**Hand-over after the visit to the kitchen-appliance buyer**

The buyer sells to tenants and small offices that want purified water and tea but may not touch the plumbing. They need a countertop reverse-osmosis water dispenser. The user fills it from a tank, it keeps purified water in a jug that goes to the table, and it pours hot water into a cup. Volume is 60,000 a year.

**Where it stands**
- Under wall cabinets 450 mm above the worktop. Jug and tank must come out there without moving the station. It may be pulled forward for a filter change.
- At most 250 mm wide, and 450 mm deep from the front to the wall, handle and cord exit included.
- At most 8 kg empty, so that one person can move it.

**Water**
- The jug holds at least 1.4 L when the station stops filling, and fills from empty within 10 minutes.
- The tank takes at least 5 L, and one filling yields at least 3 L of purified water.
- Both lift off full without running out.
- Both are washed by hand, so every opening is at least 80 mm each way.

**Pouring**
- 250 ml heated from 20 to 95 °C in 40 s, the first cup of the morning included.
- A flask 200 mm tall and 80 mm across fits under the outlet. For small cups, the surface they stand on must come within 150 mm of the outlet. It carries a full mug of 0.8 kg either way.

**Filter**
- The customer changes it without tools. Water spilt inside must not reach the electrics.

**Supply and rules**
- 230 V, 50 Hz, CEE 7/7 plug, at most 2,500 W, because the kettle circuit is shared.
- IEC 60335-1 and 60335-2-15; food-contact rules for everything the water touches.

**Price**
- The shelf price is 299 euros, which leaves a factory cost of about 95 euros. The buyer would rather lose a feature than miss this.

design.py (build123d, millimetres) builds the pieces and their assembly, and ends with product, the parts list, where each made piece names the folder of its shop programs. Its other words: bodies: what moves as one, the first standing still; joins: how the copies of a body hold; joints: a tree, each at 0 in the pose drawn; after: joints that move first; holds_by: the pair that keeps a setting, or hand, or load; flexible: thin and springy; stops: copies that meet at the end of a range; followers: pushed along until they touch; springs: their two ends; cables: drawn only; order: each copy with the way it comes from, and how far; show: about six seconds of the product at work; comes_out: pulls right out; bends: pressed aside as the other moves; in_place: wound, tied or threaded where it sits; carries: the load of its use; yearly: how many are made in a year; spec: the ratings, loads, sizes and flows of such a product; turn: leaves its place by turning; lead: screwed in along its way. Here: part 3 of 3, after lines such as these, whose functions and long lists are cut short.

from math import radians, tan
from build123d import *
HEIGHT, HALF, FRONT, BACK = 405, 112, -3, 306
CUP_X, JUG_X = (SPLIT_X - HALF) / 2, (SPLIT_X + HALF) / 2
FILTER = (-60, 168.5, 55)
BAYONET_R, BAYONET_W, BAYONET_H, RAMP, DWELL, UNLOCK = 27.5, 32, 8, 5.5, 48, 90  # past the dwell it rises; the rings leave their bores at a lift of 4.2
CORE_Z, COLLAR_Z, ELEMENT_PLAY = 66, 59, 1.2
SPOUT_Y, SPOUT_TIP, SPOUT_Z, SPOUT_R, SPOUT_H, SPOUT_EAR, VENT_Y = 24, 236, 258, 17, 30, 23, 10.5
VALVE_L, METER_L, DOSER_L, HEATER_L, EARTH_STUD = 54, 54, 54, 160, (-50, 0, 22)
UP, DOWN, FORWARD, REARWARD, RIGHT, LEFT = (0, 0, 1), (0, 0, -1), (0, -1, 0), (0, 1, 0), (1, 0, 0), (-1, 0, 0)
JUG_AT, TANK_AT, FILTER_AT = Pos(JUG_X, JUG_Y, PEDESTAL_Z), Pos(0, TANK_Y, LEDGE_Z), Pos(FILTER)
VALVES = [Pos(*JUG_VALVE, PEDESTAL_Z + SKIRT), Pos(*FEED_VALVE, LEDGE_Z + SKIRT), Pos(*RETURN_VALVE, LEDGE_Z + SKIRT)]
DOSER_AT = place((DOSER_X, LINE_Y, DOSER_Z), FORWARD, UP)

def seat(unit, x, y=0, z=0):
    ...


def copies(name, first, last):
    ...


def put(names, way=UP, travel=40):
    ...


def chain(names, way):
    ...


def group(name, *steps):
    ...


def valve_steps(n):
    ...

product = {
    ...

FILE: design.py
    "order": [
        {"put": ["Base-1"]}, put(copies("Foot", 1, 6), DOWN), put("Tank switch-1"),
        group("well", {"put": ["Filter head-1"]}, put("Filter well-1"), put("Elbow-4, Check elbow-1, Check elbow-3", DOWN), put("Pressure tube-1", RIGHT),
              *chain("Concentrate tube-1, Flush valve-1, Return tube-1, Elbow-3", REARWARD)),
        put("@well", UP, 120), put(copies("Post screw", 1, 2), DOWN, 80),
        {"put": ["Booster pump-1"], "path": [(20, 0, 0), (0, 0, 120)]}, put(copies("Pump screw", 1, 4)),
        group("feed", {"put": ["Inlet valve-1"]}, put("Tank tube-1", RIGHT), put("Elbow-2", REARWARD)), put("@feed", UP, 80), put(copies("Base screw", 3, 6)),
        put(copies("Dock socket", 2, 3)), put(copies("Dock seal", 2, 3)),
        group("chassis", {"put": ["Chassis-1"]}, put("Mains board-1, Control board-1, Cartridge switch-1", REARWARD), put(copies("Chassis screw", 7, 14), REARWARD),
              put(copies("Level sensor", 1, 2) + copies("Cable tie", 1, 4), FORWARD)),
        {"put": ["@chassis"], "path": [(0, -12, 0), (0, 0, 400)]}, put(copies("Base screw", 1, 2)),
        group("pour", {"put": ["Tee-1"]}, *chain("Meter tube-1, Flow meter-1, Doser tube-1", LEFT), *chain("Dosing pump-1, Check tube-1", UP),
              put("Check elbow-2", RIGHT), *chain("Heater tube-1, Heater-1", UP)),
        put("@pour", FORWARD), put(copies("Chassis screw", 1, 6), FORWARD),
        put("Cord guard-1"), put("Cord clamp-1"), put(copies("Base screw", 7, 8)), put("Plug-1"),
        group("shield", {"put": ["Mains cover-1"]}, put(["Level sensor-3"] + copies("Cable tie", 5, 6), REARWARD)),
        put("@shield", REARWARD, 60), put(copies("Chassis screw", 15, 17), REARWARD),
        {"put": ["Suction tube-1", "Pure tube-1"], "in_place": "threaded"},
        group("jug line", {"put": ["Jug tube-1"]}, put("Elbow-1", FORWARD)), put("@jug line", UP, 60),
        put("Dock bracket-1"), put(copies("Chassis screw", 18, 19), FORWARD, 20), put("Jug switch-1, Dock socket-1"), put("Dock seal-1"),
        put("Housing-1", UP, 400), put(copies("Post screw", 3, 5), DOWN, 180), put(copies("Dock screw", 1, 6) + copies("Post screw", 8, 9)),

        # The hose is clipped onto both barbs in the open, before the head comes down over it
        group("spout", {"put": ["Spout-1"]}, put("Steam separator-1"), put("Spout bezel-1", DOWN), put(copies("Head screw", 1, 2))), put("@spout", DOWN, 60),
        group("hose", {"put": ["Hot hose-1"]}, put(copies("Hose clip", 1, 2), DOWN)), {"put": ["@hose"], "in_place": "threaded"},
        group("head", {"put": ["Head-1"]}, put("Touch board-1, Display-1", REARWARD, 20)), put("@head", UP, 160), put(copies("Head screw", 3, 4)), put(copies("Post screw", 6, 7), UP, 140),
        group("element", {"put": ["Filter element-1"]}, put("Core ring-1, Collar ring-1", DOWN, 20)),
        group("cartridge", {"put": ["Cartridge shell-1"]}, put("Magnet-3", REARWARD), put("Magnet-4", FORWARD), put("@element", UP, 280), put("Cartridge cap-1"),
              put("Pure ring-1, Concentrate ring-1, Feed ring-1", DOWN)),
        {"put": ["@cartridge"], "turn": {"at": FILTER, "axis": UP, "angle": DWELL}, "path": [(0, 0, RAMP), (0, 0, 350)], "at": FILTER, "lead": RAMP * 360 / (UNLOCK - DWELL)},

        put("Top cover-1"),
        group("tank", {"put": ["Tank-1"]}, *valve_steps(2), *valve_steps(3), put("Magnet-2", DOWN), put("Tank bar-1")), put("@tank", UP, 350), put("Tank lid-1"),
        group("jug", {"put": ["Jug-1"]}, *valve_steps(1), put("Magnet-1", DOWN), put("Jug handle-1", FORWARD), put("Handle strap-1", FORWARD, 50)), put("@jug", UP, 230),
        group("lid", {"put": ["Jug lid-1"]}, put(copies("Lid bumper", 1, 2), LEFT, 10), put(copies("Lid bumper", 3, 4), RIGHT, 10)), put("@lid"),
        put("Drip tray-1", FORWARD), put("Grille-1"),
    ],
    "show": [
        {"light": True, "seconds": 0.6}, {"move": {"jug": 80}, "seconds": 0.8}, {"move": {"jug": 0, "tank": 80}, "seconds": 0.8}, {"move": {"tank": 0, "cover": 110}, "seconds": 0.8},
        *[{"move": {"cartridge.turn": turn, "cartridge.slide": rise}, "seconds": 0.4} for turn, rise in ((DWELL, 0), (UNLOCK, RAMP), (UNLOCK, 70), (UNLOCK, RAMP), (DWELL, 0), (0, 0))],
        {"move": {"cover": 0}, "seconds": 0.6},
    ],
    "carries": [{"on": ["Grille-1"], "newtons": 10}],
    "spec": {
        "volts": 230, "watts": 2240, "hot": {"Heater-1": 100}, "grams": 7000, "size": [2 * HALF, None, HEIGHT],
        "loads": [{"in": "Cartridge shell-1", "bar": 8.3}],
        "flows": [
            {"of": "water", "bar": 4.8, "in": seat(VALVES[1], 0, 5, -8), "out": seat(VALVES[2], 0, 5, -8), "bore": 3},
            {"of": "water", "bar": 0.5, "in": seat(FILTER_AT, 0, 0, CORE_Z + 20), "out": seat(VALVES[0], 0, 5, -8), "bore": 3},
            {"of": "water", "bar": 0.02, "in": seat(VALVES[0], 0, 12, 10), "out": seat(DOSER_AT, -DOSER_L / 2), "open": {"jug": 0}, "shut": {"jug": 80}, "bore": 3},
            {"of": "water", "bar": 0.3, "in": seat(DOSER_AT, DOSER_L / 2), "out": (CUP_X, SPOUT_Y, SPOUT_TIP + 2), "bore": 3},
        ],
    },
}
